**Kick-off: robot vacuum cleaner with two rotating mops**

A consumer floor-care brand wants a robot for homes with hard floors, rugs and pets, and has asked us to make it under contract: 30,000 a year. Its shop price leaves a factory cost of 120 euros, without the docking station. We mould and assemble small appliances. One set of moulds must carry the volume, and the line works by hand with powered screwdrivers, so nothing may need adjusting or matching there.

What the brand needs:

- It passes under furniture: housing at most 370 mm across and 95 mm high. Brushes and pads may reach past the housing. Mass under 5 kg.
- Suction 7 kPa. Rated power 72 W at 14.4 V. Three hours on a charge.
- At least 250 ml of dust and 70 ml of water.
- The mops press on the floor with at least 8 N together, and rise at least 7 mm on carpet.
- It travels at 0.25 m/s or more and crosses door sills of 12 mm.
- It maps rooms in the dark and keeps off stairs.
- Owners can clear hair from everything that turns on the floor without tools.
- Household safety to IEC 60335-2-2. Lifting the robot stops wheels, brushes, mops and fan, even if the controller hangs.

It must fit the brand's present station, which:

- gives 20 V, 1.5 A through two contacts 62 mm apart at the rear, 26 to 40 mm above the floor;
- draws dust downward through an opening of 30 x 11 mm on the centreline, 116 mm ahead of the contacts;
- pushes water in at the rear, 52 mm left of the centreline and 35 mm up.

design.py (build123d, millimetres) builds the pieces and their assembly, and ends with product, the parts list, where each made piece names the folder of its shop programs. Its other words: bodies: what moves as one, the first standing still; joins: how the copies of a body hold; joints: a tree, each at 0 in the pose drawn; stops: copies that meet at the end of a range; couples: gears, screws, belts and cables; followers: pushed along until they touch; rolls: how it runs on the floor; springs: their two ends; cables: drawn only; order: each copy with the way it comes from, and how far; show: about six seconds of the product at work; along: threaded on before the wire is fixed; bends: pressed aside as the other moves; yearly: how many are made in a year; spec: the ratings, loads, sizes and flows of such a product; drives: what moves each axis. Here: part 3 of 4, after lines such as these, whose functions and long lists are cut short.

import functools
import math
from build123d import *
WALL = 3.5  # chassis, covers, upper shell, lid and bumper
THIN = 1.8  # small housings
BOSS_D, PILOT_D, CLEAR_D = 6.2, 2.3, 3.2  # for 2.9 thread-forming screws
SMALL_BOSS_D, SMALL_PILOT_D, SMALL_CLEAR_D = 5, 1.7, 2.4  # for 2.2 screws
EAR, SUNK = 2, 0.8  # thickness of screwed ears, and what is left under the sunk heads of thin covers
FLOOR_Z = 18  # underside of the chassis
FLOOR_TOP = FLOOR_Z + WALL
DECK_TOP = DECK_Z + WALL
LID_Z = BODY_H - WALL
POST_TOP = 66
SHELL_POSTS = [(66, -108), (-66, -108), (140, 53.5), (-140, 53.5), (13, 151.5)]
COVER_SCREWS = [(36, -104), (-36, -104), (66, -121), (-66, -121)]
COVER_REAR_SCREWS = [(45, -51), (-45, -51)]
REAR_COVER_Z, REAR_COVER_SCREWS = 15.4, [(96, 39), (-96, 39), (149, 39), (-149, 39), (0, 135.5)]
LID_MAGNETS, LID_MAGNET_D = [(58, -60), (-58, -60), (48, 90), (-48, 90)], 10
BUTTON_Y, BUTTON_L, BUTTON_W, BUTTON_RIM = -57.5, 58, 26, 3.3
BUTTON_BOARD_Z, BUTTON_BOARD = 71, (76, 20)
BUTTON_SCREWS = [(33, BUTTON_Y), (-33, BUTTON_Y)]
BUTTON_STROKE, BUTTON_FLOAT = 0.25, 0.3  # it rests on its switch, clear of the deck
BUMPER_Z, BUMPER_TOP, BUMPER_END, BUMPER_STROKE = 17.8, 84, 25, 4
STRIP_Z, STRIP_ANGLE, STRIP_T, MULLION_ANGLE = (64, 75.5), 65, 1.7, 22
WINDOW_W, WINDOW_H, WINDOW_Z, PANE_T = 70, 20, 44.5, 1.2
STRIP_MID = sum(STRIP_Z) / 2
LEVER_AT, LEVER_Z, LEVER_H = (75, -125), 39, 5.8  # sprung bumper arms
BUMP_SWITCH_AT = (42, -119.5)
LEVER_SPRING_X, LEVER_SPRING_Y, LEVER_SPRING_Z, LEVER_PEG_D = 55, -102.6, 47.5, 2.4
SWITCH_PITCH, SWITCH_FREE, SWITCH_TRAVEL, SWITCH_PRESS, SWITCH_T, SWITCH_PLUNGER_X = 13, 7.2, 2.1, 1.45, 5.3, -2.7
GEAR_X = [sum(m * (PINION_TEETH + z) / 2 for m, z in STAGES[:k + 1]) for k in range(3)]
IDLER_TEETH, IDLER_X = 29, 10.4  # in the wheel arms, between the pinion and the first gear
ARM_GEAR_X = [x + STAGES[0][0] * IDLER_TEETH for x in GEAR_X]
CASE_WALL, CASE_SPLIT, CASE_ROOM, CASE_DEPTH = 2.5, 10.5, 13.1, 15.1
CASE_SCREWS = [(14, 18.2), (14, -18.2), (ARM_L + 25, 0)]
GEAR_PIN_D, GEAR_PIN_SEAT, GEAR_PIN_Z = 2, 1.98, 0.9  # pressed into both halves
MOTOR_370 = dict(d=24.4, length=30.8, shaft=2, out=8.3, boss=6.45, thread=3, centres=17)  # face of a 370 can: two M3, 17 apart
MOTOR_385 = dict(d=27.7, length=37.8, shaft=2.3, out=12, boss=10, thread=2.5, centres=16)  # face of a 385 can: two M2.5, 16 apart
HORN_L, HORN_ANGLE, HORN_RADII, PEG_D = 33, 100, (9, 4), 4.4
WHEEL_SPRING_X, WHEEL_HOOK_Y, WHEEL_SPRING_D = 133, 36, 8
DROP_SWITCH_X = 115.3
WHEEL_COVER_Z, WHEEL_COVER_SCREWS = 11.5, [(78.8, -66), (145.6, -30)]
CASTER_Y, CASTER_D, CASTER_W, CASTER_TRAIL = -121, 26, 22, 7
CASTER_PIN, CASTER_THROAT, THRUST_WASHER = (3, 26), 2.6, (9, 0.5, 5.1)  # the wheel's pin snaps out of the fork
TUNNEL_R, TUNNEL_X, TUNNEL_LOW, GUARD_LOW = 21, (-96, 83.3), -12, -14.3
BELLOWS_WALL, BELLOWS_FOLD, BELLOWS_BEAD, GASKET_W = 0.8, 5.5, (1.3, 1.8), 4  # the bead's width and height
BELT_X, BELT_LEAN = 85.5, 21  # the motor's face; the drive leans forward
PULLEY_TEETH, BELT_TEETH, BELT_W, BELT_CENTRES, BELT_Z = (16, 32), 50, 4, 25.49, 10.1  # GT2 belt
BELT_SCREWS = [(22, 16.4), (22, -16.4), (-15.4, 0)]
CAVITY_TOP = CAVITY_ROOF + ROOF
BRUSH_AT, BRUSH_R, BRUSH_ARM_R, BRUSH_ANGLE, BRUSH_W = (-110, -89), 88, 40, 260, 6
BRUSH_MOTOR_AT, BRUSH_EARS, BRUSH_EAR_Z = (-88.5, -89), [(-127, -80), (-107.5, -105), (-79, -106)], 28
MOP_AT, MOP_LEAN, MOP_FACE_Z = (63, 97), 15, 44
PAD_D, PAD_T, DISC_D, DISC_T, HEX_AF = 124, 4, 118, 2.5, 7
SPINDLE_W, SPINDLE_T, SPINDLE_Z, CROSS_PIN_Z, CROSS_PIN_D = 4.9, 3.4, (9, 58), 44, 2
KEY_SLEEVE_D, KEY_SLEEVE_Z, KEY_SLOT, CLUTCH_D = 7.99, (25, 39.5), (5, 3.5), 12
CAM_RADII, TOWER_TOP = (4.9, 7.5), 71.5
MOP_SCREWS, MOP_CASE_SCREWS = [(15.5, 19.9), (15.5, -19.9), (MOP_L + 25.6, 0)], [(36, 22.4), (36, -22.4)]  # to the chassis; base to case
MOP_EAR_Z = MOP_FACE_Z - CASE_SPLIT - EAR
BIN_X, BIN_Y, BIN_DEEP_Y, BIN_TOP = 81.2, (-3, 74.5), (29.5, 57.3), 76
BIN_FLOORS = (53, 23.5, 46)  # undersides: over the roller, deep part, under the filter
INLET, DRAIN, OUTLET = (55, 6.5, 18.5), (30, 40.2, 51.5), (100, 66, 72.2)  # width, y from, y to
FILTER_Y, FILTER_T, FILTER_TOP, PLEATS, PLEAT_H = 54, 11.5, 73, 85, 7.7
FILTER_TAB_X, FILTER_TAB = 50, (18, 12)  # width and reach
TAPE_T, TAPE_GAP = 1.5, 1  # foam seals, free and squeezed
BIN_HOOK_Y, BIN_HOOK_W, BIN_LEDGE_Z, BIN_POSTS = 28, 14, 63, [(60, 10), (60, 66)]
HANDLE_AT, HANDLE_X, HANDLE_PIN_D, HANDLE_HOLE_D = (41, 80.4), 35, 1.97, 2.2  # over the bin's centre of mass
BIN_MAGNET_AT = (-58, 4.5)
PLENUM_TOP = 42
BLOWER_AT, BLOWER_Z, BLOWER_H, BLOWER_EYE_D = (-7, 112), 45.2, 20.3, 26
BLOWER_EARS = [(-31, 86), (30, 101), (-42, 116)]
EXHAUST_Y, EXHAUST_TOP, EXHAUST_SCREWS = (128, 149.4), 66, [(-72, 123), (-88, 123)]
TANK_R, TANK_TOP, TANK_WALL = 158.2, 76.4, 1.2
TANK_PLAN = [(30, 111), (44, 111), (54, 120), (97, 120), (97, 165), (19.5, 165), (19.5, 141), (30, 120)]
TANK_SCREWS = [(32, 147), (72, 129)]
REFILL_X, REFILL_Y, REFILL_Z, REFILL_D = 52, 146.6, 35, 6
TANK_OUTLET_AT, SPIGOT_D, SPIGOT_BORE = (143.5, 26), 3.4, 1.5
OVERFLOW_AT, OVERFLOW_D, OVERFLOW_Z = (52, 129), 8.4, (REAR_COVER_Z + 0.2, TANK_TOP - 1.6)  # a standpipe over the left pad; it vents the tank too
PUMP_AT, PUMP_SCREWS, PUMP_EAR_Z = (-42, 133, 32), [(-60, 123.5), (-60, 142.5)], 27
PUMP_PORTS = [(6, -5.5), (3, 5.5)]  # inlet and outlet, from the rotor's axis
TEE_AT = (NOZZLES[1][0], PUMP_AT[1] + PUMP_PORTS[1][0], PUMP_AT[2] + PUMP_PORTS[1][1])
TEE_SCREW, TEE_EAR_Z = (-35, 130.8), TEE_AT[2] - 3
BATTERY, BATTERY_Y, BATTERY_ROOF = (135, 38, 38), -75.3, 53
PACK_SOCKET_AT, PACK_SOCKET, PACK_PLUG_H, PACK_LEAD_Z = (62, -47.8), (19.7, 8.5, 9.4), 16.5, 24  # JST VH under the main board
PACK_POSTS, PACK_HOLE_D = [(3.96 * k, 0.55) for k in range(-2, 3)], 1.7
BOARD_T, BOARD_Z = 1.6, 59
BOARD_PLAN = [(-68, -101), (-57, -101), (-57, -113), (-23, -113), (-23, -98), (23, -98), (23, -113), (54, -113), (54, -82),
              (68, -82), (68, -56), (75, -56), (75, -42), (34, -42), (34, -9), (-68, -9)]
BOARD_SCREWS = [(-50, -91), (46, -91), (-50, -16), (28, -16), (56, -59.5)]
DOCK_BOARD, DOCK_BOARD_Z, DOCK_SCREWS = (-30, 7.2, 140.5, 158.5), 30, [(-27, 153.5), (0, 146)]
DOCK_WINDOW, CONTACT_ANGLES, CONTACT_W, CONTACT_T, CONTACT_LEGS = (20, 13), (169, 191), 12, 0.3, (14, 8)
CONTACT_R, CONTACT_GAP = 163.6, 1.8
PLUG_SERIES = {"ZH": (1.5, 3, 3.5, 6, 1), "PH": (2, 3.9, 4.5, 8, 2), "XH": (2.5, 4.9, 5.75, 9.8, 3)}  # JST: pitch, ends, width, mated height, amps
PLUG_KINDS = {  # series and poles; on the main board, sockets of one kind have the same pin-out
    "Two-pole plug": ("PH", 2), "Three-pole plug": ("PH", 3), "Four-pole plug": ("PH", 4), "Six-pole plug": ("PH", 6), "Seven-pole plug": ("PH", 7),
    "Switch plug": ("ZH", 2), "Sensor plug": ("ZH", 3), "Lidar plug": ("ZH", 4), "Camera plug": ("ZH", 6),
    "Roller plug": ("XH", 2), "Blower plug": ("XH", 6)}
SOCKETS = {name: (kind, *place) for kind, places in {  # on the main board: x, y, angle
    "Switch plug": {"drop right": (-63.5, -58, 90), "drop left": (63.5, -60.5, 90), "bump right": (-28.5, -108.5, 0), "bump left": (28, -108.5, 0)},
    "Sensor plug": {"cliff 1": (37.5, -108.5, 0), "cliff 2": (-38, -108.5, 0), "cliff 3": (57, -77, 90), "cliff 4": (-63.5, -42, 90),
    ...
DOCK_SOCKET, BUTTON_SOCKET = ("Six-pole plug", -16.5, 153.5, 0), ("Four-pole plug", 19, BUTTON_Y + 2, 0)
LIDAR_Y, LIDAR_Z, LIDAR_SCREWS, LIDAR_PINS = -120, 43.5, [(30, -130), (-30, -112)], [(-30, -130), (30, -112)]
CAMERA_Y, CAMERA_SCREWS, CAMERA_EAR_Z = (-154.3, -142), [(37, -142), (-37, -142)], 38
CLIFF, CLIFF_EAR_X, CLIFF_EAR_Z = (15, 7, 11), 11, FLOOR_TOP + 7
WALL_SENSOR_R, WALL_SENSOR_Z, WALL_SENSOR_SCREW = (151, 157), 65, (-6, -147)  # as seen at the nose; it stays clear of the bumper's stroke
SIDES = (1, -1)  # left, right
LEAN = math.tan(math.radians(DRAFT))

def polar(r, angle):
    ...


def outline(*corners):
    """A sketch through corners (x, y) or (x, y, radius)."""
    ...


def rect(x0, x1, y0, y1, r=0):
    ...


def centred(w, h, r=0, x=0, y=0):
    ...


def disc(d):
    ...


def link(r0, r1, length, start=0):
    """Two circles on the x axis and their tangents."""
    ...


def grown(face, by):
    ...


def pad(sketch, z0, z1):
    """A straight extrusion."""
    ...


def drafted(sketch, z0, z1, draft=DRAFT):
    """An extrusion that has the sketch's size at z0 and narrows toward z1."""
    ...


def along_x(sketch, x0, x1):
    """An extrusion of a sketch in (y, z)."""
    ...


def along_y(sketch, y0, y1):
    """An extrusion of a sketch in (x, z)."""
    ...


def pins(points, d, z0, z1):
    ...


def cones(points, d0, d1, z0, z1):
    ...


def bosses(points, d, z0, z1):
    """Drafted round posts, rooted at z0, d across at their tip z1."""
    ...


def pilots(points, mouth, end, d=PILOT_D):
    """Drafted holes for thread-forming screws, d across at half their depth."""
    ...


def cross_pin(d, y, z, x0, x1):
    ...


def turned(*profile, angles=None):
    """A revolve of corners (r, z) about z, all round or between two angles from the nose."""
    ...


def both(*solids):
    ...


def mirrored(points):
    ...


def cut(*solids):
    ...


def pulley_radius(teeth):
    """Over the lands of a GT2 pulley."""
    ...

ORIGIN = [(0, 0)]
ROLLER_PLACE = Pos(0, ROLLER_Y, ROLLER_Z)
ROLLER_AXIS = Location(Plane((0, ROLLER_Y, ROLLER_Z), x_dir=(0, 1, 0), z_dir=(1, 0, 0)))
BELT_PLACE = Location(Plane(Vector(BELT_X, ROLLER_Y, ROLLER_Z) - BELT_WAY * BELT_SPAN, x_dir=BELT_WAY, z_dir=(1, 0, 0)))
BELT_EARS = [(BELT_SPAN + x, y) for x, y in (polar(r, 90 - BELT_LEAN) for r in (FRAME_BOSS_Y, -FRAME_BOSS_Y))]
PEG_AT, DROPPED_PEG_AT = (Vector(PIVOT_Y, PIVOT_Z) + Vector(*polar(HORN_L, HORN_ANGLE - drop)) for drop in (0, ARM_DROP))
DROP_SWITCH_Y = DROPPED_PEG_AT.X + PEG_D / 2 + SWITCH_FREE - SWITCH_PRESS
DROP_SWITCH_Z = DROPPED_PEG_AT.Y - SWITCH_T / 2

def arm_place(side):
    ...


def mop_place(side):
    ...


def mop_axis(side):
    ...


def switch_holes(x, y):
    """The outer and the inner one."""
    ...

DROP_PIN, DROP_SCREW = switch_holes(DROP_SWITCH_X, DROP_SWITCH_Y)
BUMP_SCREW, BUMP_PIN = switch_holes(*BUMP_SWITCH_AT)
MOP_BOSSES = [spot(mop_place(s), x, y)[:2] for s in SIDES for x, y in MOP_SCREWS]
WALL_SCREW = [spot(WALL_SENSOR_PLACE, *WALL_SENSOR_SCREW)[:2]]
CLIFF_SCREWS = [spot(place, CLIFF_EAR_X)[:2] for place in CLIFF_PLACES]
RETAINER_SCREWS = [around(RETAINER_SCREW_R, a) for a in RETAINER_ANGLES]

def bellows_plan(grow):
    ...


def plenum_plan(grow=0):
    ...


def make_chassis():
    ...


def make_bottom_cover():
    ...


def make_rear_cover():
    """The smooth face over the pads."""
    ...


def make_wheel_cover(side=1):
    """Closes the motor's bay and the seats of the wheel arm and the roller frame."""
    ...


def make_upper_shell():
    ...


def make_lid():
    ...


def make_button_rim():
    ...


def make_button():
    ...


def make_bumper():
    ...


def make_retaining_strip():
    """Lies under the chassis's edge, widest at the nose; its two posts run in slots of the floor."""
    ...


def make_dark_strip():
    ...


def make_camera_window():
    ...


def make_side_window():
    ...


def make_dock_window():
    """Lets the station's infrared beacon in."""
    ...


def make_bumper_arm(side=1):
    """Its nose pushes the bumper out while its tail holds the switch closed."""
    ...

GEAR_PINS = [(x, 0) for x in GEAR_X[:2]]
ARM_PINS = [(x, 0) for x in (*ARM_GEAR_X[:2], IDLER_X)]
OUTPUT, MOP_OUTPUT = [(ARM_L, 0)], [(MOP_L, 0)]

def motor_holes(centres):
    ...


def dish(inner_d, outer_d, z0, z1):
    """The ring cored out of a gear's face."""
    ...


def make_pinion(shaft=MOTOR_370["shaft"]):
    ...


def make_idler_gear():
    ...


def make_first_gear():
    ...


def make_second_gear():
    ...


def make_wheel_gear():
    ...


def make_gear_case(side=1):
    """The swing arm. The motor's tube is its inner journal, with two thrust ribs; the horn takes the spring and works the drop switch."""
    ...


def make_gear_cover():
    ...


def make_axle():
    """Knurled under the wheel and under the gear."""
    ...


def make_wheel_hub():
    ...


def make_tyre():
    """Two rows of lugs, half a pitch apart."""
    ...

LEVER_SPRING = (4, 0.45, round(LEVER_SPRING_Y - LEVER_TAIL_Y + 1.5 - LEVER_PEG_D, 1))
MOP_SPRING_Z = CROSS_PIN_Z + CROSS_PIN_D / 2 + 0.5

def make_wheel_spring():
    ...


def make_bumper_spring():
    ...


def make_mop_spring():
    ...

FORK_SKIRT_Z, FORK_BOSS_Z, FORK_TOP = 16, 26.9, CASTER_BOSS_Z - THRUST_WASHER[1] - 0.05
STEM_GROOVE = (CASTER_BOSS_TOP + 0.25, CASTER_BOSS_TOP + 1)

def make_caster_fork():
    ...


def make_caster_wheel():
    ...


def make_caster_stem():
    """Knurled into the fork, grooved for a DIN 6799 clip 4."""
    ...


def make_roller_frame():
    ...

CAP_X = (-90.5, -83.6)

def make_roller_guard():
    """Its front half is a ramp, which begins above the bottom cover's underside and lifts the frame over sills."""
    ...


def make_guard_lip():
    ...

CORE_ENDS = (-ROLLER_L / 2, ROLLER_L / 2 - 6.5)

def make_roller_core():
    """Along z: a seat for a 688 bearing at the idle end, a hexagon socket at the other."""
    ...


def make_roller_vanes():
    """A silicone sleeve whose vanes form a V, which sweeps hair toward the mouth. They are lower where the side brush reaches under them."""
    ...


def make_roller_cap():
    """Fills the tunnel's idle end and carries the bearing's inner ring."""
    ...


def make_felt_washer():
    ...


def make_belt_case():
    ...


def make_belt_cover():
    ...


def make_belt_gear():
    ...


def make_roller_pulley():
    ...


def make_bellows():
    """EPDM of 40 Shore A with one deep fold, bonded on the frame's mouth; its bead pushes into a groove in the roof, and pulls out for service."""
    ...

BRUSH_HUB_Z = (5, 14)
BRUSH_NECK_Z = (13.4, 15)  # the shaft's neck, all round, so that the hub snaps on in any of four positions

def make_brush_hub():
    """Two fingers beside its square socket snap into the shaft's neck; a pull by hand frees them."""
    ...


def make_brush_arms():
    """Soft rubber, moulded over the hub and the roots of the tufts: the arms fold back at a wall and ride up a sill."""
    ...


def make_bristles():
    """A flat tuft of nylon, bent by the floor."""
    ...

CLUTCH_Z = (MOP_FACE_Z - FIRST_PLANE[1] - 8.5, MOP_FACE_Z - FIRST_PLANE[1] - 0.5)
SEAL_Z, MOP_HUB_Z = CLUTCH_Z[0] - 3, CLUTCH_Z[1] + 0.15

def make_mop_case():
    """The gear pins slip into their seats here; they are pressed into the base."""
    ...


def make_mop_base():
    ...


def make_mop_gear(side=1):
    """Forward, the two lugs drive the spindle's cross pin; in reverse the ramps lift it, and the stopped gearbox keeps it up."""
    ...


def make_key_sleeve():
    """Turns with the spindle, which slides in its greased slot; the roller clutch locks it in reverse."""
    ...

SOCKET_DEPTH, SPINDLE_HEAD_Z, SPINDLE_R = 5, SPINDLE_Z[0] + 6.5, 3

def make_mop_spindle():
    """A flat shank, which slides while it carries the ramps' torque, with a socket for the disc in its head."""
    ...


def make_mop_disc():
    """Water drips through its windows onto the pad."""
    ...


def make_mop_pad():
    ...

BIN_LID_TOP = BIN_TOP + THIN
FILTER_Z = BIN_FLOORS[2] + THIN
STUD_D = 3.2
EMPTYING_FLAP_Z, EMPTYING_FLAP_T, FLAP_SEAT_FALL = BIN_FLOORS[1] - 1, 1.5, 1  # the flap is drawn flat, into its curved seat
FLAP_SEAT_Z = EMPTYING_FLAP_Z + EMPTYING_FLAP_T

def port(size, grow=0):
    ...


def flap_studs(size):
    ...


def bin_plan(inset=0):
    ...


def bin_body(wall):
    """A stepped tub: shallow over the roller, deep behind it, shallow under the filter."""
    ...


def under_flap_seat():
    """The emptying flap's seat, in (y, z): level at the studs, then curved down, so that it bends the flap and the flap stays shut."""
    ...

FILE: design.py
@functools.cache
def make_bin():
    front, deep, rear = BIN_FLOORS
    with BuildPart() as tub:
        add(bin_body(0))
        cut(bin_body(THIN))
        # Guides of the filter, ledges for the lid's hooks, the seat round the emptying flap, the flaps' studs and the magnet's pocket
        guides = ((FILTER_Y - 2.2, FILTER_Y, deep + 1, FILTER_TOP - 0.5), (FILTER_Y - 1, BIN_DEEP_Y[1] - 1.3, deep + 1.5, rear + 1),
                  (FILTER_Y + FILTER_T, FILTER_Y + FILTER_T + 1.6, rear + 1, FILTER_TOP - 0.5))
        add(both(*[drafted(rect(BIN_X - 4.6, BIN_X - 1, y0, y1), z0, z1) for y0, y1, z0, z1 in guides],
                 drafted(centred(2, BIN_HOOK_W, 0, BIN_X, BIN_HOOK_Y), BIN_TOP, BIN_LEDGE_Z)))
        seat = rect(-DRAIN[0] / 2 - 6, DRAIN[0] / 2 + 6, BIN_DEEP_Y[0] + 1.2, BIN_DEEP_Y[1] - 0.8, 2)
        add(pad(seat, FLOOR_TOP, deep + THIN))
        cut(pad(grown(seat, -1.4), FLOOR_TOP, deep + THIN) & along_x(under_flap_seat(), -BIN_X, BIN_X))
        add(pins(flap_studs(INLET), STUD_D, front + THIN, front + THIN + 2.5) + pins(flap_studs(DRAIN), STUD_D, deep - 1.9, FLAP_SEAT_Z)
            + pins([BIN_MAGNET_AT], 10.6, front, front + 4.4))
        cut(*[pad(port(size), z, z + THIN) for size, z in zip((INLET, DRAIN, OUTLET), BIN_FLOORS)], *pins([BIN_MAGNET_AT], 8.1, front, front + 3))
    return tub.part


HOOK_FOOT, HOOK_THROAT, HOOK_BARB = (BIN_X + 1.3, BIN_TOP), (BIN_X + 1.15, BIN_LEDGE_Z - 0.05), (BIN_X + 0.2, BIN_LEDGE_Z - 0.05)
HOOK_SPAN = (BIN_HOOK_Y - BIN_HOOK_W / 2, BIN_HOOK_Y + BIN_HOOK_W / 2)


def make_bin_lid():
    y, z = HANDLE_AT
    with BuildPart() as lid:
        add([pad(bin_plan(), BIN_TOP, BIN_LID_TOP), pad(bin_plan(THIN + TAPE_GAP), FILTER_TOP, BIN_TOP)])
        cut(pad(bin_plan(THIN + TAPE_GAP + 1.3), FILTER_TOP, BIN_TOP))
        add(pad(centred(2 * (BIN_X - THIN - TAPE_GAP) - 1, THIN, 0, 0, FILTER_Y + FILTER_T - 4), FILTER_TOP, BIN_TOP))  # seals on the filter
        # A hook at each end, under a window for its core; a fingertip on its tail frees it
        hook = outline(HOOK_FOOT, HOOK_THROAT, HOOK_BARB, (HOOK_BARB[0], BIN_LEDGE_Z - 0.6), (BIN_X + 1.4, BIN_LEDGE_Z - 4),
                       (BIN_X + 2.2, BIN_LEDGE_Z - 4), (BIN_X + 2.5, BIN_TOP))
        add(both(pad(rect(BIN_X - 1, BIN_X + 2.5, HOOK_SPAN[0] - 2.5, HOOK_SPAN[1] + 2.5), BIN_TOP, BIN_LID_TOP),
                 along_y(hook, HOOK_SPAN[0] - 1, HOOK_SPAN[1] + 1) & drafted(rect(70, 90, *HOOK_SPAN), BIN_TOP, 50)))
        cut(*both(pad(rect(BIN_X, HOOK_FOOT[0], *HOOK_SPAN), BIN_TOP, BIN_LID_TOP)))
        add(bosses(mirrored(BIN_POSTS), 3, BIN_LID_TOP, LID_Z - 0.1))  # by these the robot's lid holds the bin down on its gaskets
        ear = outline((y - 3.4, BIN_LID_TOP), (y + 3.4, BIN_LID_TOP), (y + 2.4, z + 2.5, 2), (y - 2.4, z + 2.5, 2))
        add(both(along_x(ear, HANDLE_X, HANDLE_X + 4) & drafted(rect(HANDLE_X + 0.2, HANDLE_X + 3, y - 10, y + 10), BIN_LID_TOP, 85)))
        add(pins([(0, y + s * 19) for s in SIDES], 3, BIN_LID_TOP, z - 1.5))  # the handle lies on these
        cut(cross_pin(HANDLE_HOLE_D, y, z, -40, 40))
    return lid.part


def make_bin_handle():
    with BuildPart() as handle:
        add(pad(outline((-HANDLE_X, 0), (-HANDLE_X, 22, 7), (HANDLE_X, 22, 7), (HANDLE_X, 0), (HANDLE_X - 5, 0), (HANDLE_X - 5, 16, 3),
                        (5 - HANDLE_X, 16, 3), (5 - HANDLE_X, 0)), -1.5, 1.5))
        add(both(cross_pin(4.4, 0, 0, HANDLE_X - 5, HANDLE_X)))
        cut(cross_pin(HANDLE_PIN_D, 0, 0, -40, 40))
    return handle.part


def flap_outline(size):
    w, y0, y1 = size
    return rect(-w / 2 - 3, w / 2 + 3, y0 - 7.5, y1 + 3, 2)


def flap(size, thickness):
    with BuildPart() as sheet:
        add(pad(flap_outline(size), 0, thickness))
        cut(*pins(flap_studs(size), 3, 0, thickness))
    return sheet.part


def make_inlet_flap():
    return flap(INLET, 1)


def make_emptying_flap():
    return flap(DRAIN, EMPTYING_FLAP_T)


FILTER_W, FILTER_H = 2 * (BIN_X - THIN - TAPE_GAP) - 0.3, FILTER_TOP - FILTER_Z - 2 * TAPE_GAP
MEDIA = (FILTER_W - 3.2, FILTER_H - 3.2)


def make_filter_frame():
    """Its bars back the pleats; the foam and its mesh pull out of the open side to be washed."""
    with BuildPart() as frame:
        add(drafted(centred(FILTER_W, FILTER_H, 0.5), FILTER_T, 0))
        cut(drafted(centred(MEDIA[0] + 0.2, MEDIA[1] + 0.2, 0.5), FILTER_T, 1.2))
        with BuildSketch():
            with GridLocations(25.4, 0, 6, 1):
                RectangleRounded(23.4, MEDIA[1] - 2, 1.5)
        extrude(amount=1.2, mode=Mode.SUBTRACT)
        # Two pull tabs stand out on the dirty side. Turned round, the lower one lands on the bin's rim and the frame doesn't go in
        width, reach = FILTER_TAB
        add([drafted(centred(width, 1.5, 0, s * FILTER_TAB_X, s * (FILTER_H / 2 - 0.75)), FILTER_T, FILTER_T + reach) for s in SIDES])
    return frame.part


def sheet_of(sketch, thickness):
    with BuildPart() as sheet:
        extrude(sketch, thickness, dir=(0, 0, 1))
    return sheet.part


def make_filter_foam():
    return sheet_of(centred(MEDIA[0] + 0.8, MEDIA[1] + 0.8, 0.8), 2)


def make_battery_pad():
    return sheet_of(centred(80, 20, 3), TAPE_T)


def make_exhaust_lining():
    return sheet_of(outline((-48, 129, 1), (-48, 148.5, 1), (-53, 148.5, 1), (-88, 131.5, 1), (-88, 129, 1)), 3)


def make_inlet_gasket():
    return sheet_of(bellows_plan(GASKET_W) - bellows_plan(0), TAPE_T)


def make_outlet_gasket():
    return sheet_of(rect(-54, 54, OUTLET[1] - 4.5, OUTLET[2] + 4.2, 2) - port(OUTLET), 3)


def make_blower_seal():
    return sheet_of(disc(BLOWER_EYE_D + 14) - disc(BLOWER_EYE_D + 2), 1.5)


# ---------------------------------------------------------------- ducts and tank

DUCT_TOP = PLENUM_TOP + EAR


def make_duct_cover():
    """Closes the plenum, and is the floor of the blower and of the exhaust."""
    with BuildPart() as cover:
        add(pad(outline((-54, 58, 1), (54, 58, 1), (54, 76, 1), (35, 76, 2), (35, 105, 3), (16, 120), (14, 134, 2), (-36, 134, 2), (-36, 151.3, 1),
                        (-54, 151.3), (-78, 140.6),
                        (-97.2, 128), (-97.2, 119.6, 1), (-52, 119.8), (-40, 109), (-36, 109), (-36, 76, 2), (-54, 76, 1)), PLENUM_TOP, DUCT_TOP))
        add(pad(plenum_plan(), PLENUM_TOP - 3, PLENUM_TOP) - pad(plenum_plan(-1.2), PLENUM_TOP - 3, PLENUM_TOP))
        add(pins(BLOWER_EARS, 6, DUCT_TOP, BLOWER_Z))
        cut(pad(rect(-OUTLET[0] / 2, OUTLET[0] / 2, OUTLET[1] - 1, OUTLET[2] - 0.6, 2), PLENUM_TOP, DUCT_TOP),
            *pins([BLOWER_AT], BLOWER_EYE_D + 2, PLENUM_TOP - 3, DUCT_TOP),
            *pins(BLOWER_EARS + EXHAUST_SCREWS, CLEAR_D, PLENUM_TOP, BLOWER_Z))
    return cover.part


def exhaust_body():
    y0, y1 = EXHAUST_Y
    return drafted(outline((-42, y0 - THIN), (-42, y1 + THIN), (-54, y1 + THIN), (-54, y1 - 0.6), (-78, 140.3), (-96, y0 + 0.6), (-96, y0 - THIN)),
                   DUCT_TOP, EXHAUST_TOP + THIN)


def make_exhaust_duct():
    with BuildPart() as duct:
        add([exhaust_body(), *[pad(rect(x - 3.4, x + 3.4, y - 3.2, EXHAUST_Y[0] - 0.5, 1), DUCT_TOP, DUCT_TOP + EAR) for x, y in EXHAUST_SCREWS]])
        cut(drafted(rect(-110, -30, *EXHAUST_Y), DUCT_TOP, EXHAUST_TOP), *pins(EXHAUST_SCREWS, CLEAR_D, DUCT_TOP, DUCT_TOP + EAR))
    return duct.part


def tank_plan(inset=0):
    plan = ((outline(*TANK_PLAN) & disc(2 * TANK_R)) - rect(REFILL_X - 7.5, 100, REFILL_Y, 170)).face()  # a flat for the refill valve
    plan = plan.fillet_2d(2.6, plan.vertices())
    return grown(plan, -inset) if inset else plan


TANK_OUTLET_X = TANK_PLAN[5][0] + LEAN * (TANK_TOP - TANK_OUTLET_AT[1])
OUTLET_PLACE = Pos(TANK_OUTLET_X, *TANK_OUTLET_AT) * Rot(0, -90, 0)
REFILL_PLACE = Pos(REFILL_X, REFILL_Y - LEAN * (TANK_TOP - REFILL_Z), REFILL_Z) * Rot(-90, 0, 0)


@functools.cache
def make_tank():
    with BuildPart() as tank:
        add(drafted(tank_plan(), TANK_TOP, FLOOR_TOP))
        cut(drafted(tank_plan(TANK_WALL), TANK_TOP, FLOOR_TOP + TANK_WALL))
        add([*bosses(TANK_SCREWS, BOSS_D, FLOOR_TOP + 1, FLOOR_TOP + 9.2), OUTLET_PLACE * cones(ORIGIN, SPIGOT_D, SPIGOT_D - 0.4, -0.5, 5)[0]])
        mouth, weir = OVERFLOW_Z
        add(bosses([OVERFLOW_AT], OVERFLOW_D, FLOOR_TOP + 1, mouth) + bosses([OVERFLOW_AT], OVERFLOW_D - 1.1, FLOOR_TOP + 1, weir))
        cut(*bosses([OVERFLOW_AT], OVERFLOW_D - 1.2 - 2 * TANK_WALL, mouth, weir))
        cut(*pilots(TANK_SCREWS, FLOOR_TOP, FLOOR_TOP + 8), REFILL_PLACE * pins(ORIGIN, REFILL_D, -3, 2)[0],
            OUTLET_PLACE * pins(ORIGIN, SPIGOT_BORE, -2, 5)[0])
    return tank.part


def make_tank_lid():
    with BuildPart() as lid:
        add([pad(tank_plan(), TANK_TOP, TANK_TOP + TANK_WALL), pad(tank_plan(TANK_WALL + 0.02), TANK_TOP - 1.2, TANK_TOP)])
        cut(pad(tank_plan(TANK_WALL + 1), TANK_TOP - 1.2, TANK_TOP))
    return lid.part


# ---------------------------------------------------------------- boards and contacts

DOCK_BOARD_TOP = DOCK_BOARD_Z + BOARD_T


def board(sketch, screws, hole_d, posts=()):
    with BuildPart() as pcb:
        extrude(sketch, BOARD_T, dir=(0, 0, 1))
        cut(*pins(screws, hole_d, 0, BOARD_T), *pins(posts, PACK_HOLE_D, 0, BOARD_T))
    return pcb.part


def make_main_board():
    posts = [(PACK_SOCKET_AT[0] + x, PACK_SOCKET_AT[1] - y) for x, y in PACK_POSTS]
    return board(outline(*[(x, y, 1) for x, y in BOARD_PLAN]), BOARD_SCREWS, SMALL_CLEAR_D, posts)


def make_button_board():
    return board(centred(*BUTTON_BOARD, 1, 0, BUTTON_Y), BUTTON_SCREWS, SMALL_CLEAR_D)


def make_dock_board():
    return board(rect(*DOCK_BOARD, 1), DOCK_SCREWS, SMALL_CLEAR_D)


CONTACT_BEND_R = 2 * CONTACT_T


def make_charging_contact():
    """A clip over the rear wall: the long leg meets the station, the short one takes the lead."""
    g, t, r = CONTACT_GAP / 2, CONTACT_T, CONTACT_BEND_R
    long, short = CONTACT_LEGS
    with BuildPart() as contact:
        add(along_x(outline((-g - t, -long), (-g - t, 0, r + t), (g + t, 0, r + t), (g + t, -short), (g, -short), (g, -t, r), (-g, -t, r),
                            (-g, -long)), -CONTACT_W / 2, CONTACT_W / 2))
    return contact.part

# ---------------------------------------------------------------- bought parts

def pan_screw(d, length, head_d, head_h, tip, tip_d):
    with BuildPart() as screw:
        add(turned((0, -length), (tip_d / 2, -length), (d / 2, tip - length), (d / 2, 0), (head_d / 2, 0), (head_d / 2, head_h / 2),
                   (head_d / 3, head_h), (0, head_h)))
        cut(*[pad(centred(w * d, h * d), head_h * 0.35, head_h) for w, h in ((1, 0.22), (0.22, 1))])
    return screw.part


def make_tapping_screw(d, length):
    return pan_screw(d, length, round(1.9 * d, 1), round(0.83 * d, 1), 0.8 * d, 0.2 * d)


def make_machine_screw(d, length):
    return pan_screw(d, length, {2.5: 5, 3: 5.6}[d], {2.5: 2.1, 3: 2.4}[d], 0.12 * d, 0.76 * d)


def make_round(d, length, bore=0, edge=0):
    """Dowel pins, magnets, bushes, washers and rings, standing on z = 0."""
    with BuildPart() as piece:
        with BuildSketch():
            Circle(d / 2)
            if bore:
                Circle(bore / 2, mode=Mode.SUBTRACT)
        extrude(amount=length)
        if edge:
            chamfer(piece.edges().filter_by(GeomType.CIRCLE), edge)
    return piece.part


def make_e_clip():
    with BuildPart() as clip:
        with BuildSketch():
            Circle(4.5)
            Circle(2, mode=Mode.SUBTRACT)
            add(outline((0, 1.65), (0, -1.65), (5, -2.2), (5, 2.2)), mode=Mode.SUBTRACT)
        extrude(amount=0.7)
    return clip.part


def make_motor(d, length, shaft, out, boss, thread, centres, encoder=False):
    with BuildPart() as motor:
        add(turned((0, 1.8), (boss / 2, 1.8), (boss / 2, 0), (d / 2, 0, 0.9), (d / 2, 4 - length), (d / 2 - 0.5, 4 - length), (d / 2 - 0.5, -length),
                   (0, -length)))
        if encoder:  # Hall board with its plug
            add([*pins(ORIGIN, d - 1, -length - 1.2, -length), pad(centred(3.5, 9, 0, -9.2), -length - 4.5, -length)])
        else:
            add([*pins(ORIGIN, boss, -length - 1.5, -length), *[pad(centred(0.5, 2.6, 0, s * d / 3), -length - 2.6, -length) for s in SIDES]])
        cut(*pins(ORIGIN, shaft + 0.04, -length - 2 if encoder else -6, 2), *pins(motor_holes(centres), thread, -3.5, 0))
    return motor.part


def make_motor_shaft(length, shaft, out, encoder=False, **can):
    with BuildPart() as rotor:
        add(pins(ORIGIN, shaft, -length - 3 if encoder else -5.9, out))
        if encoder:  # magnetic disc
            add(pins(ORIGIN, 13, -length - 5.2, -length - 2.7))
    return rotor.part


def make_belt():
    small, large = (pulley_radius(n) for n in PULLEY_TEETH)
    with BuildPart() as belt:
        with BuildSketch(Plane.XY.offset(BELT_Z)):
            add(link(small + 0.65, large + 0.65, BELT_CENTRES, GEAR_X[0]))
            add(link(small + 0.01, large + 0.01, BELT_CENTRES, GEAR_X[0]), mode=Mode.SUBTRACT)
        extrude(amount=BELT_W / 2, both=True)
    return belt.part


def make_switch():
    with BuildPart() as case:
        add([pad(rect(-9.25, 9.25, -2.5, 4, 0.4), 0, SWITCH_T), *[pad(centred(0.5, 3.5, 0, x, -4.25), 1.7, 3.6) for x in (-5.08, 0, 5.08)]])
        cut(*pins(switch_holes(0, 0), CLEAR_D, 0, SWITCH_T), along_y(Pos(SWITCH_PLUNGER_X, SWITCH_T / 2) * disc(1.8), 0.4, 4.2))
    return case.part


def make_switch_plunger():
    with BuildPart() as plunger:
        add(along_y(Pos(SWITCH_PLUNGER_X, SWITCH_T / 2) * disc(1.7), 2.6, SWITCH_FREE))
    return plunger.part


def make_tact_switch():
    with BuildPart() as case:
        add([pad(centred(6, 6), 0, 3.5), *[pad(centred(9, 0.7, 0, 0, s * 2.25), 0, 0.3) for s in SIDES]])
        cut(*pins(ORIGIN, 3.6, 2.8 - BUTTON_STROKE, 3.5))
    return case.part


BRUSH_SHAFT_Z = BRUSH_HUB_Z[0] + 4.4


def make_brush_drive():
    """About the brush's axis."""
    here = lambda points: [(x - BRUSH_AT[0], y - BRUSH_AT[1]) for x, y in points]
    motor, ears = here([BRUSH_MOTOR_AT]), here(BRUSH_EARS)
    with BuildPart() as drive:
        add([pad(link(12.5, 13.5, motor[0][0]), FLOOR_TOP + 1.5, 35), *pins(ORIGIN, 10, FLOOR_Z, FLOOR_TOP + 2), *pins(motor, 24.4, 35, 49),
             *pins(motor, 6, 49, 50)])
        add([pad(centred(0.5, 2.6, 0, motor[0][0] + s * 8), 49, 51.5) for s in SIDES])
        add([Pos(x, y) * Rot(0, 0, math.degrees(math.atan2(-y, 10 - x))) * pad(link(3.2, 4.5, 11), BRUSH_EAR_Z, BRUSH_EAR_Z + EAR) for x, y in ears])
        cut(*pins(ears, CLEAR_D, 0, 40), *pins(ORIGIN, 7.2, FLOOR_Z, 30))
    return drive.part


def make_brush_shaft():
    with BuildPart() as shaft:
        add([pad(centred(5, 5), BRUSH_SHAFT_Z, BRUSH_HUB_Z[1] + 2), *pins(ORIGIN, 7.1, BRUSH_HUB_Z[1] + 2, 29.9)])
        cut(pad(centred(6, 6) - centred(4, 4), *BRUSH_NECK_Z))
    return shaft.part


def volute(inset):
    y0, y1 = (y - BLOWER_AT[1] + s * (0.3 + inset) for y, s in zip(EXHAUST_Y, SIDES))
    spiral = [polar(30 - inset + (y1 + inset - 30) * k / 10, 150 + 30 * k) for k in range(11)]
    end = -38 - inset
    arcs = [Edge.make_three_point_arc(*spiral[k:k + 3]) for k in range(0, 10, 2)]
    neck = [spiral[-1], (end, y1), (end, y0), (spiral[0][0], y0), spiral[0]]
    return Face(Wire(arcs + [Edge.make_line(a, b) for a, b in zip(neck, neck[1:])]))


def make_blower():
    ears = [(x - BLOWER_AT[0], y - BLOWER_AT[1]) for x, y in BLOWER_EARS]
    with BuildPart() as blower:
        add([pad(volute(0), 0, BLOWER_H), *cones(ORIGIN, 40, 34, BLOWER_H, BLOWER_H + 6), *pins(ORIGIN, 42, BLOWER_H + 6, BLOWER_H + 7.6),
             *pins(ORIGIN, 10, BLOWER_H + 7.6, BLOWER_H + 10)])
        add([Pos(x, y) * Rot(0, 0, math.degrees(math.atan2(-y, -x))) * pad(link(3.2, 4.5, 7), 0, EAR) for x, y in ears])
        add(pad(centred(5, 10, 0, -17), BLOWER_H + 7.6, BLOWER_H + 11))  # socket
        cut(pad(volute(1.5), 1.5, BLOWER_H - 1.5), *pins(ORIGIN, BLOWER_EYE_D, 0, 2), *pins(ORIGIN, 3.05, 10, BLOWER_H + 5),
            *pins(ears, CLEAR_D, 0, EAR))
    return blower.part


def make_impeller():
    with BuildPart() as impeller:
        add([turned((0, 9), (3, 9), (9, 15.8), (26, 16), (26, 17.2), (1.5, 17.2), (1.5, BLOWER_H + 4.9), (0, BLOWER_H + 4.9)),
             dish(BLOWER_EYE_D, 52, 2.5, 3.6)])
        with PolarLocations(0, 9):
            add(pad(outline((13, 0), (22.5, -12), (23, -11), (14, 0.5)), 3, 16.5))
    return impeller.part


LIDAR_BASE_H, LIDAR_H = 19.5, 33.5


def make_lidar():
    ears = [(x, y - LIDAR_Y) for x, y in LIDAR_SCREWS]
    dowels = [(x, y - LIDAR_Y) for x, y in LIDAR_PINS]
    with BuildPart() as lidar:
        add([pad(centred(38.6, 38.6, 9), 0, LIDAR_BASE_H), turned((0, LIDAR_BASE_H), (18, LIDAR_BASE_H), (17.5, LIDAR_H, 2), (0, LIDAR_H))])
        add([pad(centred(67, 7, 3.4, 0, y), 0, EAR) for _, y in ears])
        cut(*pins(ORIGIN, 32.5, LIDAR_BASE_H, LIDAR_H - 1.2), *pins(ORIGIN, 5.05, 8, LIDAR_BASE_H), *pins(ears, CLEAR_D, 0, EAR),
            *pins(dowels, 2.5, 0, EAR),
            turned((15, LIDAR_BASE_H + 2.5), (20, LIDAR_BASE_H + 2.5), (20, LIDAR_H - 3.5), (15, LIDAR_H - 3.5), angles=(-110, 110)))  # its window
    return lidar.part


def make_lidar_head():
    with BuildPart() as head:
        add(pins(ORIGIN, 5, 8.1, LIDAR_BASE_H + 1) + pins(ORIGIN, 30, LIDAR_BASE_H + 1, LIDAR_H - 2))
        cut(*[along_y(Pos(s * 4.5, STRIP_MID - LIDAR_Z) * disc(7), -16, -10) for s in SIDES])  # laser and receiver
    return head.part


def make_camera():
    with BuildPart() as camera:
        add([along_y(centred(60, 15, 3, 0, WINDOW_Z), *CAMERA_Y), pad(centred(81, 7, 3.4, 0, CAMERA_SCREWS[0][1]), CAMERA_EAR_Z, CAMERA_EAR_Z + EAR)])
        cut(pad(rect(-27, 27, CAMERA_Y[1], -130), 30, 60), *pins(CAMERA_SCREWS, CLEAR_D, 30, 60),
            *[along_y(Pos(x, WINDOW_Z) * disc(d), CAMERA_Y[0], CAMERA_Y[0] + 1.5)
              for x, d in ((0, 8), (-22, 5), (22, 5), (-11, 3), (11, 3))])  # lens, line lasers, lamps
    return camera.part


def make_cliff_sensor():
    with BuildPart() as sensor:
        add([drafted(centred(*CLIFF[:2], 0.8), CLIFF[2], 0.2),
             pad(link(2.5, 2.5, CLIFF_EAR_X), CLIFF_EAR_Z - FLOOR_TOP, CLIFF_EAR_Z - FLOOR_TOP + EAR)])
        cut(*pins([(-3.2, 0), (3.2, 0)], 3.2, 0, 2), *pins([(CLIFF_EAR_X, 0)], SMALL_CLEAR_D, 0, CLIFF[2]))
    return sensor.part


def make_carpet_sensor():
    with BuildPart() as sensor:
        add(pins(ORIGIN, 12, 0, 10))
    return sensor.part


def make_wall_sensor():
    """Screwed to the chassis behind the right side window; drawn at the nose."""
    (back, face), (x, y) = WALL_SENSOR_R, WALL_SENSOR_SCREW
    with BuildPart() as sensor:
        add([pad(rect(-9, 9, -face, -back, 1), STRIP_Z[0] - 1.5, STRIP_Z[1]), pad(rect(x - 3, x + 3, -back - 1, y + 2.5, 1), WALL_SENSOR_Z, WALL_SENSOR_Z + EAR),
             pad(rect(x - 3, x + 3, -back - 1, y - 2.75), STRIP_Z[0] - 1.5, WALL_SENSOR_Z)])
        cut(*[along_y(Pos(s * 3.5, STRIP_MID) * disc(4), -face, 2 - face) for s in SIDES], *pins([WALL_SENSOR_SCREW], SMALL_CLEAR_D, WALL_SENSOR_Z, STRIP_MID))
    return sensor.part


def make_lift_sensor():
    with BuildPart() as sensor:
        add([pad(centred(12, 9, 1), 0, 1.2), pad(centred(6, 4), 1.2, 3.5), *pins(ORIGIN, 3.9, -2, 0)])
    return sensor.part


def make_battery():
    """Eight 18650 cells and their protection board in shrink wrap."""
    length, width, height = BATTERY
    with BuildPart() as pack:
        add(along_x(rect(-width / 2, width / 2, 0, height, 9), -length / 2, length / 2))
    return pack.part


def make_speaker():
    with BuildPart() as speaker:
        add(turned((12, 0), (14, 0), (14, 1.2), (11, 2.6), (6.75, 2.6), (6.75, 5), (0, 5), (0, 1.5), (5, 1.5)))
    return speaker.part


def make_pump():
    """Peristaltic head on an N20 gear motor, about the rotor's axis."""
    _, y, z = PUMP_AT
    ears = [(px - PUMP_AT[0], py - y) for px, py in PUMP_SCREWS]
    with BuildPart() as pump:
        add([cross_pin(20, 0, 0, -12, 0), along_x(centred(12, 10, 1), -38, -12),
             pad(rect(ears[0][0] - 3.3, ears[0][0] + 3.3, ears[0][1] - 3.2, ears[1][1] + 3.2, 3), PUMP_EAR_Z - z, PUMP_EAR_Z - z + EAR)])
        add([cross_pin(3, *port, 0, 4) for port in PUMP_PORTS])
        cut(cross_pin(14, 0, 0, -10, -2), cross_pin(3.05, 0, 0, -16, 0), *pins(ears, SMALL_CLEAR_D, -10, 0))
    return pump.part


def make_pump_rotor():
    with BuildPart() as rotor:
        add([cross_pin(3, 0, 0, -15.9, 0), cross_pin(11, 0, 0, -9.9, -8.5), *[cross_pin(4, *polar(4, 120 * k), -8.5, -2.1) for k in range(3)]])
    return rotor.part


def make_refill_valve():
    """Its groove grips the tank's wall; its lips are shut."""
    groove, inside = REFILL_D / 2 + 0.15, -TANK_WALL - 0.05
    with BuildPart() as valve:
        add(turned((0, -6.5), (1, -6.5), (3.7, -2.2), (3.7, inside), (groove, inside), (groove, 0.05), (4.4, 0.05), (4.4, 8.5), (3.2, 8.5), (1.6, 3),
                   (1.6, -3.5), (0.3, -5.7), (0, -5.7)))
    return valve.part


def make_hose_tee():
    eye = Vector(*TEE_SCREW) - Vector(*TEE_AT[:2])
    with BuildPart() as tee:
        add([cross_pin(2.6, 0, 0, -6.5, 6.5), along_y(disc(2.6), -7, 0), pad(rect(-2.5, 2.5, -3.5, 2, 1), -3, 2),
             Rot(0, 0, math.degrees(math.atan2(eye.Y, eye.X))) * pad(link(2.2, 2.5, eye.length), -3, EAR - 3)])
        cut(cross_pin(1.5, 0, 0, -7, 7), along_y(disc(1.4), -8, 0), *pins([(eye.X, eye.Y)], SMALL_CLEAR_D, -3, 0))
    return tee.part


def make_antenna():
    with BuildPart() as antenna:
        add([pad(centred(9, 28, 1), 0, 0.3), pad(centred(2, 4), 0.3, 1.2)])
    return antenna.part


def make_filter_pleats():
    """Over 200 cm2 of medium."""
    zigzag = [(MEDIA[0] * (k / (2 * PLEATS) - 0.5), (PLEAT_H - 1.5) * (k % 2)) for k in range(2 * PLEATS + 1)]
    with BuildPart() as pleats:
        add(along_y(outline(*zigzag, *[(x, z + 1.5) for x, z in zigzag[::-1]]), -MEDIA[1] / 2, MEDIA[1] / 2))
    return pleats.part


def make_foam_tape(inner, outer, height):
    """Laid in a closed loop."""
    return sheet_of(outer - inner, height)


def make_battery_socket():
    """JST VH header, standing on z = 0: a wafer with five posts, and the wall that the plug's latch takes."""
    length, width, height = PACK_SOCKET
    with BuildPart() as socket:
        add([pad(centred(length, width), 0, 3.2), pad(centred(length - 6, 1.2, 0, 0, 0.6 - width / 2), 3.2, height)])
        with Locations(*PACK_POSTS):
            add(pad(centred(1.14, 1.14), -3.7, 10.9))
    return socket.part


def make_battery_plug():
    length, width, _ = PACK_SOCKET
    with BuildPart() as plug:
        add(pad(rect(-length / 2, length / 2, 1.3 - width / 2, width / 2), 3.2, PACK_PLUG_H))
        with Locations(*PACK_POSTS):
            cut(pad(centred(1.1, 1.1), 3.2, 11.5))
    return plug.part


def plug_height(kind):
    return PLUG_SERIES[PLUG_KINDS[kind][0]][3]


PLUG_T, PLUG_H = PLUG_SERIES["PH"][2:4]


def make_plug(series, poles):
    """JST top-entry socket with its keyed plug."""
    pitch, ends, width, height, _ = PLUG_SERIES[series]
    length = pitch * (poles - 1) + ends
    with BuildPart() as plug:
        add([pad(centred(length, width), 0, 0.75 * height), pad(centred(length - 0.7, width - 0.9), 0.75 * height, height)])
        cut(pad(centred(pitch * (poles - 1.5), 1, 0, 0, -width / 2), 1.5, 0.75 * height))
    return plug.part


# ---------------------------------------------------------------- assembly

def down(points, z):
    """Screws driven downward, their heads bearing at z."""
    return [Pos(x, y, z) for x, y in points]


def up(points, z):
    return [Pos(x, y, z) * Rot(180, 0, 0) for x, y in points]


def within(places, inner):
    return [place * p for place in places for p in inner]


ARMS, MOPS, MOP_AXES = [arm_place(s) for s in SIDES], [mop_place(s) for s in SIDES], [mop_axis(s) for s in SIDES]
GEARBOXES = ARMS + MOPS
FIRST, SECOND, _ = (Pos(x, 0) for x in GEAR_X)
ARM_FIRST, ARM_SECOND, LAST = (Pos(x, 0) for x in ARM_GEAR_X)
PACK_PLACE = Pos(*PACK_SOCKET_AT, BOARD_Z) * Rot(180, 0, 0)
GEAR_PIN_PLACES = [place for boxes, points in ((ARMS, ARM_PINS[:2]), (MOPS, GEAR_PINS), ([BELT_PLACE], GEAR_PINS[:1]), (ARMS, ARM_PINS[2:]))
                   for place in within(boxes, down(points, GEAR_PIN_Z))]
CASTER_PLACE = Pos(0, CASTER_Y)
CASTER_AXLE = Location(Plane((0, CASTER_Y - CASTER_TRAIL, CASTER_D / 2), x_dir=(0, 1, 0), z_dir=(1, 0, 0)))
BRUSH_PLACE = Pos(*BRUSH_AT) * Rot(0, 0, BRUSH_ANGLE)
FILTER_PLACE = Location(Plane((0, FILTER_Y + FILTER_T, (FILTER_Z + FILTER_TOP) / 2), x_dir=(1, 0, 0), z_dir=(0, -1, 0)))
FILTER_RIM = centred(FILTER_W - 0.1, FILTER_H - 0.1, 0.45)
SWITCHES = [Pos(s * x, y, z) * Rot(0, 0, 180) for x, y, z in ((DROP_SWITCH_X, DROP_SWITCH_Y, DROP_SWITCH_Z), (*BUMP_SWITCH_AT, LEVER_Z))
            for s in SIDES]
BOARD_TOP = BOARD_Z + BOARD_T
BUTTON_BOARD_TOP = BUTTON_BOARD_Z + BOARD_T
LEVER_TOP = LEVER_Z + LEVER_H + 0.3
TO_REAR = Rot(-90, 0, 0)

# Screws of one size, by what they hold
SCREWS = {
    "shell": up(SHELL_POSTS, POST_TOP - WALL), "bottom cover": up(COVER_SCREWS + COVER_REAR_SCREWS, FLOOR_Z - EAR),
    "wheel covers": up(mirrored(WHEEL_COVER_SCREWS), FLOOR_Z - EAR), "lidar": down(LIDAR_SCREWS, LIDAR_Z + EAR),
    "camera": down(CAMERA_SCREWS, CAMERA_EAR_Z + EAR),
    "brush drive": down(BRUSH_EARS, BRUSH_EAR_Z + EAR), "bumper arms": down(mirrored([LEVER_AT]), LEVER_TOP + 0.5),
    "belt case": within([BELT_PLACE], down(BELT_EARS, CASE_WALL)), "tank": up(TANK_SCREWS, FLOOR_Z)}
LONG_SCREWS = {"mops": down(MOP_BOSSES, MOP_EAR_Z + 2 * EAR), "blower": down(BLOWER_EARS, BLOWER_Z + EAR),
               "exhaust": down(EXHAUST_SCREWS, DUCT_TOP + EAR),
               "switches": down(mirrored([DROP_SCREW]), DROP_SWITCH_Z + SWITCH_T) + down(mirrored([BUMP_SCREW]), LEVER_Z + SWITCH_T)}
SMALL_SCREWS = {
    "left arm": within(ARMS[:1], down(CASE_SCREWS, CASE_SPLIT + EAR)), "right arm": within(ARMS[1:], down(CASE_SCREWS, CASE_SPLIT + EAR)),
    "belt cover": within([BELT_PLACE], down(BELT_SCREWS, CASE_SPLIT + EAR)), "retaining strip": up(RETAINER_SCREWS, BUMPER_Z - SUNK),
    "button board": up(BUTTON_SCREWS, BUTTON_BOARD_Z), "dock board": down(DOCK_SCREWS, DOCK_BOARD_TOP), "main board": down(BOARD_SCREWS, BOARD_TOP),
    "pump": down(PUMP_SCREWS, PUMP_EAR_Z + EAR), "hose tee": down([TEE_SCREW], TEE_EAR_Z + EAR),
    "cliff sensors": down(CLIFF_SCREWS, CLIFF_EAR_Z + EAR),
    "rear cover": up(REAR_COVER_SCREWS, FLOOR_Z - SUNK), "wall sensor": down(WALL_SCREW, WALL_SENSOR_Z + EAR),
    "left mop": within(MOPS[:1], down(MOP_CASE_SCREWS, CASE_SPLIT + EAR)), "right mop": within(MOPS[1:], down(MOP_CASE_SCREWS, CASE_SPLIT + EAR))}
SCREW_SETS = {"Screw": SCREWS, "Long screw": LONG_SCREWS, "Small screw": SMALL_SCREWS}

PLUGS = {name: (kind, Pos(x, y, BOARD_TOP) * Rot(0, 0, angle)) for name, (kind, x, y, angle) in SOCKETS.items()}
PLUGS["dock board"] = (DOCK_SOCKET[0], Pos(*DOCK_SOCKET[1:3], DOCK_BOARD_TOP))
PLUGS["button board"] = (BUTTON_SOCKET[0], Pos(*BUTTON_SOCKET[1:3], BUTTON_BOARD_Z - PLUG_T / 2) * TO_REAR)


def plugs(series, poles):
    return [place for kind, place in PLUGS.values() if PLUG_KINDS[kind] == (series, poles)]


def at(places, piece):
    """Copies of a piece; places is a list, or lists by name."""
    return [p * piece for p in (sum(places.values(), []) if isinstance(places, dict) else places)]


if __name__ == "__main__":
    assembly = Compound(children=[
        Location() * make_chassis(),  # Chassis-1
        Location() * make_bottom_cover(),  # Bottom cover-1
        Location() * make_rear_cover(),  # Rear cover-1
        Location() * make_wheel_cover(1),  # Left wheel cover-1
        Location() * make_wheel_cover(-1),  # Right wheel cover-1
        Location() * make_upper_shell(),  # Upper shell-1
        Location() * make_lid(),  # Lid-1
        *at(down(LID_MAGNETS, DECK_TOP - 2) + down(LID_MAGNETS, DECK_TOP), make_round(LID_MAGNET_D, 2, edge=0.2)),  # Lid magnet
        Pos(0, BUTTON_Y) * make_button_rim(),  # Button rim-1
        Pos(0, BUTTON_Y) * make_button(),  # Button-1
        Location() * make_dock_window(),  # Dock window-1
        # Bumper
        Location() * make_bumper(),  # Bumper-1
        Location() * make_retaining_strip(),  # Retaining strip-1
        Location() * make_dark_strip(),  # Dark strip-1
        Location() * make_camera_window(),  # Camera window-1
        *at([Pos(0, 0, STRIP_MID) * Rot(0, turn, 0) for turn in (0, 180)], make_side_window()),  # Side window
        Pos(*LEVER_AT, LEVER_Z) * make_bumper_arm(1),  # Left bumper arm-1
        Pos(-LEVER_AT[0], LEVER_AT[1], LEVER_Z) * make_bumper_arm(-1),  # Right bumper arm-1
        *at([Pos(s * LEVER_SPRING_X, LEVER_SPRING_Y - LEVER_PEG_D / 2 - LEVER_SPRING[2], LEVER_SPRING_Z) * TO_REAR for s in SIDES], make_bumper_spring()),  # Bumper spring
        *at(down(mirrored([LEVER_AT]), LEVER_TOP), make_round(7, 0.5, 3.2)),  # Washer
        *at(SWITCHES, make_switch()),  # Microswitch
        *at(SWITCHES[:2] + within(SWITCHES[2:], [Pos(0, -SWITCH_PRESS)]), make_switch_plunger()),  # Microswitch plunger
        # Gears that wheels and mops share
        *at(GEARBOXES, make_pinion()),  # Pinion
        *at(within(ARMS, [ARM_FIRST]) + within(MOPS, [FIRST]), make_first_gear()),  # First gear
        *at(within(ARMS, [ARM_SECOND]) + within(MOPS, [SECOND]), make_second_gear()),  # Second gear
        *at(GEAR_PIN_PLACES, make_round(GEAR_PIN_D, 14, edge=0.2)),  # Gear pin
        *at(within(GEARBOXES, down(motor_holes(MOTOR_370["centres"]), CASE_WALL)), make_machine_screw(3, 5)),  # Motor screw
        # Wheels
        ARMS[0] * make_gear_case(1),  # Left gear case-1
        ARMS[1] * make_gear_case(-1),  # Right gear case-1
        *at(ARMS, make_gear_cover()),  # Gear cover
        *at(ARMS, make_motor(**MOTOR_370, encoder=True)),  # Wheel motor
        *at(ARMS, make_motor_shaft(**MOTOR_370, encoder=True)),  # Wheel motor shaft
        *at(within(ARMS, [Pos(IDLER_X, 0)]), make_idler_gear()),  # Idler gear
        *at(within(ARMS, [LAST]), make_wheel_gear()),  # Wheel gear
        *at(within(ARMS, down(OUTPUT, CASE_WALL - 10)), make_round(10, 10, 6, 0.3)),  # Axle bush
        *at(within(ARMS, [LAST]), make_axle()),  # Axle
        *at(within(ARMS, [LAST]), make_wheel_hub()),  # Wheel hub
        *at(within(ARMS, [LAST]), make_tyre()),  # Tyre
        *at(within(ARMS, [Pos(0, 0, CASE_SPLIT + 0.2)]), make_round(4, 8, edge=0.4)),  # Pivot pin
        *at([Pos(s * WHEEL_SPRING_X, PEG_AT.X + PEG_D / 2, PEG_AT.Y) * TO_REAR for s in SIDES], make_wheel_spring()),  # Wheel spring
        # Caster
        CASTER_PLACE * make_caster_fork(),  # Caster fork-1
        CASTER_PLACE * make_caster_stem(),  # Caster stem-1
        Pos(0, CASTER_Y, STEM_GROOVE[0]) * make_e_clip(),  # Caster clip-1
        CASTER_AXLE * make_caster_wheel(),  # Caster wheel-1
        CASTER_AXLE * Pos(0, 0, -CASTER_PIN[1] / 2) * make_round(*CASTER_PIN, edge=0.2),  # Caster pin-1
        Pos(0, CASTER_Y, FORK_TOP) * make_round(*THRUST_WASHER),  # Thrust washer-1
        # Roller
        ROLLER_PLACE * make_roller_frame(),  # Roller frame-1
        ROLLER_PLACE * make_roller_guard(),  # Roller guard-1
        ROLLER_PLACE * make_guard_lip(),  # Guard lip-1
        ROLLER_AXIS * make_roller_core(),  # Roller core-1
        ROLLER_AXIS * make_roller_vanes(),  # Roller vanes-1
        ROLLER_AXIS * make_roller_cap(),  # Roller cap-1
        *at([ROLLER_AXIS * Pos(0, 0, z) for z in (CORE_ENDS[0], BELT_X - 1)], make_round(10.6, 5, 8)),  # Bearing inner ring
        *at([ROLLER_AXIS * Pos(0, 0, z) for z in (CORE_ENDS[0], BELT_X - 1)], make_round(16, 5, 10.7)),  # Bearing outer ring
        *at([ROLLER_AXIS * Pos(0, 0, z) for z in (CAP_X[1], TUNNEL_X[1] - 1)], make_felt_washer()),  # Felt washer
        BELT_PLACE * make_belt_case(),  # Belt case-1
        BELT_PLACE * make_belt_cover(),  # Belt cover-1
        BELT_PLACE * make_motor(**MOTOR_385),  # Roller motor-1
        BELT_PLACE * make_motor_shaft(**MOTOR_385),  # Roller motor shaft-1
        *at(within([BELT_PLACE], down(motor_holes(MOTOR_385["centres"]), CASE_WALL)), make_machine_screw(2.5, 5)),  # Roller motor screw
        BELT_PLACE * make_pinion(MOTOR_385["shaft"]),  # Roller pinion-1
        BELT_PLACE * FIRST * make_belt_gear(),  # Belt gear-1
        ROLLER_AXIS * Pos(0, 0, BELT_X) * make_roller_pulley(),  # Roller pulley-1
        BELT_PLACE * make_belt(),  # Belt-1
        Location() * make_bellows(),  # Bellows-1
        Pos(0, 0, CAVITY_TOP) * make_inlet_gasket(),  # Inlet gasket-1
        # Side brush
        Pos(*BRUSH_AT) * make_brush_drive(),  # Brush gear motor-1
        BRUSH_PLACE * make_brush_shaft(),  # Brush shaft-1
        BRUSH_PLACE * make_brush_hub(),  # Brush hub-1
        BRUSH_PLACE * make_brush_arms(),  # Brush arms-1
        *at([BRUSH_PLACE * Rot(0, 0, 120 * k) for k in range(3)], make_bristles()),  # Bristles
        # Mops
        *at(MOPS, make_mop_case()),  # Mop case
        *at(MOPS, make_mop_base()),  # Mop base
        *at(MOPS, make_motor(**MOTOR_370)),  # Mop motor
        *at(MOPS, make_motor_shaft(**MOTOR_370)),  # Mop motor shaft
        MOP_AXES[0] * make_mop_gear(1),  # Left mop gear-1
        MOP_AXES[1] * make_mop_gear(-1),  # Right mop gear-1
        *at(MOP_AXES, make_key_sleeve()),  # Key sleeve
        *at(MOP_AXES, make_mop_spindle()),  # Mop spindle
        *at(within(MOP_AXES, [Pos(0, -7, CROSS_PIN_Z) * TO_REAR]), make_round(CROSS_PIN_D, 14, edge=0.2)),  # Cross pin
        *at(within(MOP_AXES, [Pos(0, 0, CLUTCH_Z[0])]), make_round(CLUTCH_D, 8, KEY_SLEEVE_D + 0.04, 0.3)),  # Roller clutch
        *at(within(MOP_AXES, [Pos(0, 0, SEAL_Z)]), make_round(CLUTCH_D, 3, KEY_SLEEVE_D)),  # Lip seal
        *at(within(MOP_AXES, [Pos(0, 0, MOP_SPRING_Z)]), make_mop_spring()),  # Mop spring
        *at(within(MOP_AXES, [Pos(0, 0, MOP_SPRING_Z - 0.5)]), make_round(9, 0.5, 6.1)),  # Spring shim
        *at(within(MOP_AXES, [Pos(0, 0, TOWER_TOP)]), make_lift_sensor()),  # Lift sensor
        *at(MOP_AXES, make_mop_disc()),  # Mop disc
        *at(down(mirrored([MOP_AT]), PAD_T - 0.6), make_round(DISC_D - 2, 0.6, DISC_D - 20)),  # Hook tape
        *at(MOP_AXES, make_mop_pad()),  # Mop pad
        *at(down(mirrored([MOP_AT]), SPINDLE_Z[0] + SOCKET_DEPTH - 2), make_round(4, 2, edge=0.2)),  # Mop magnet
        # Bin and air path
        Location() * make_bin(),  # Bin-1
        Location() * make_bin_lid(),  # Bin lid-1
        Pos(0, *HANDLE_AT) * make_bin_handle(),  # Bin handle-1
        *at([Pos(s * (HANDLE_X - 5), *HANDLE_AT) * Rot(0, s * 90, 0) for s in SIDES], make_round(2, 8, edge=0.2)),  # Handle pin
        Pos(0, 0, BIN_FLOORS[0] + THIN) * make_inlet_flap(),  # Inlet flap-1
        Pos(0, 0, EMPTYING_FLAP_Z) * make_emptying_flap(),  # Emptying flap-1

        *at(down(flap_studs(INLET), BIN_FLOORS[0] + THIN + 1) + up(flap_studs(DRAIN), EMPTYING_FLAP_Z), make_round(6.5, 0.4, STUD_D - 0.1)),  # Flap retainer
        Pos(*BIN_MAGNET_AT, BIN_FLOORS[0]) * make_round(8, 3, edge=0.2),  # Bin magnet-1
        FILTER_PLACE * make_filter_frame(),  # Filter frame-1
        FILTER_PLACE * Pos(0, 0, 1.2) * make_filter_pleats(),  # Filter pleats-1
        FILTER_PLACE * Pos(0, 0, 1.2 + PLEAT_H) * make_filter_foam(),  # Filter foam-1
        FILTER_PLACE * Pos(0, 0, 3.2 + PLEAT_H) * sheet_of(centred(*MEDIA, 0.6), 0.4),  # Filter mesh-1
        FILTER_PLACE * Pos(0, 0, 1) * make_foam_tape(FILTER_RIM, grown(FILTER_RIM, TAPE_T), 6),  # Filter seal-1
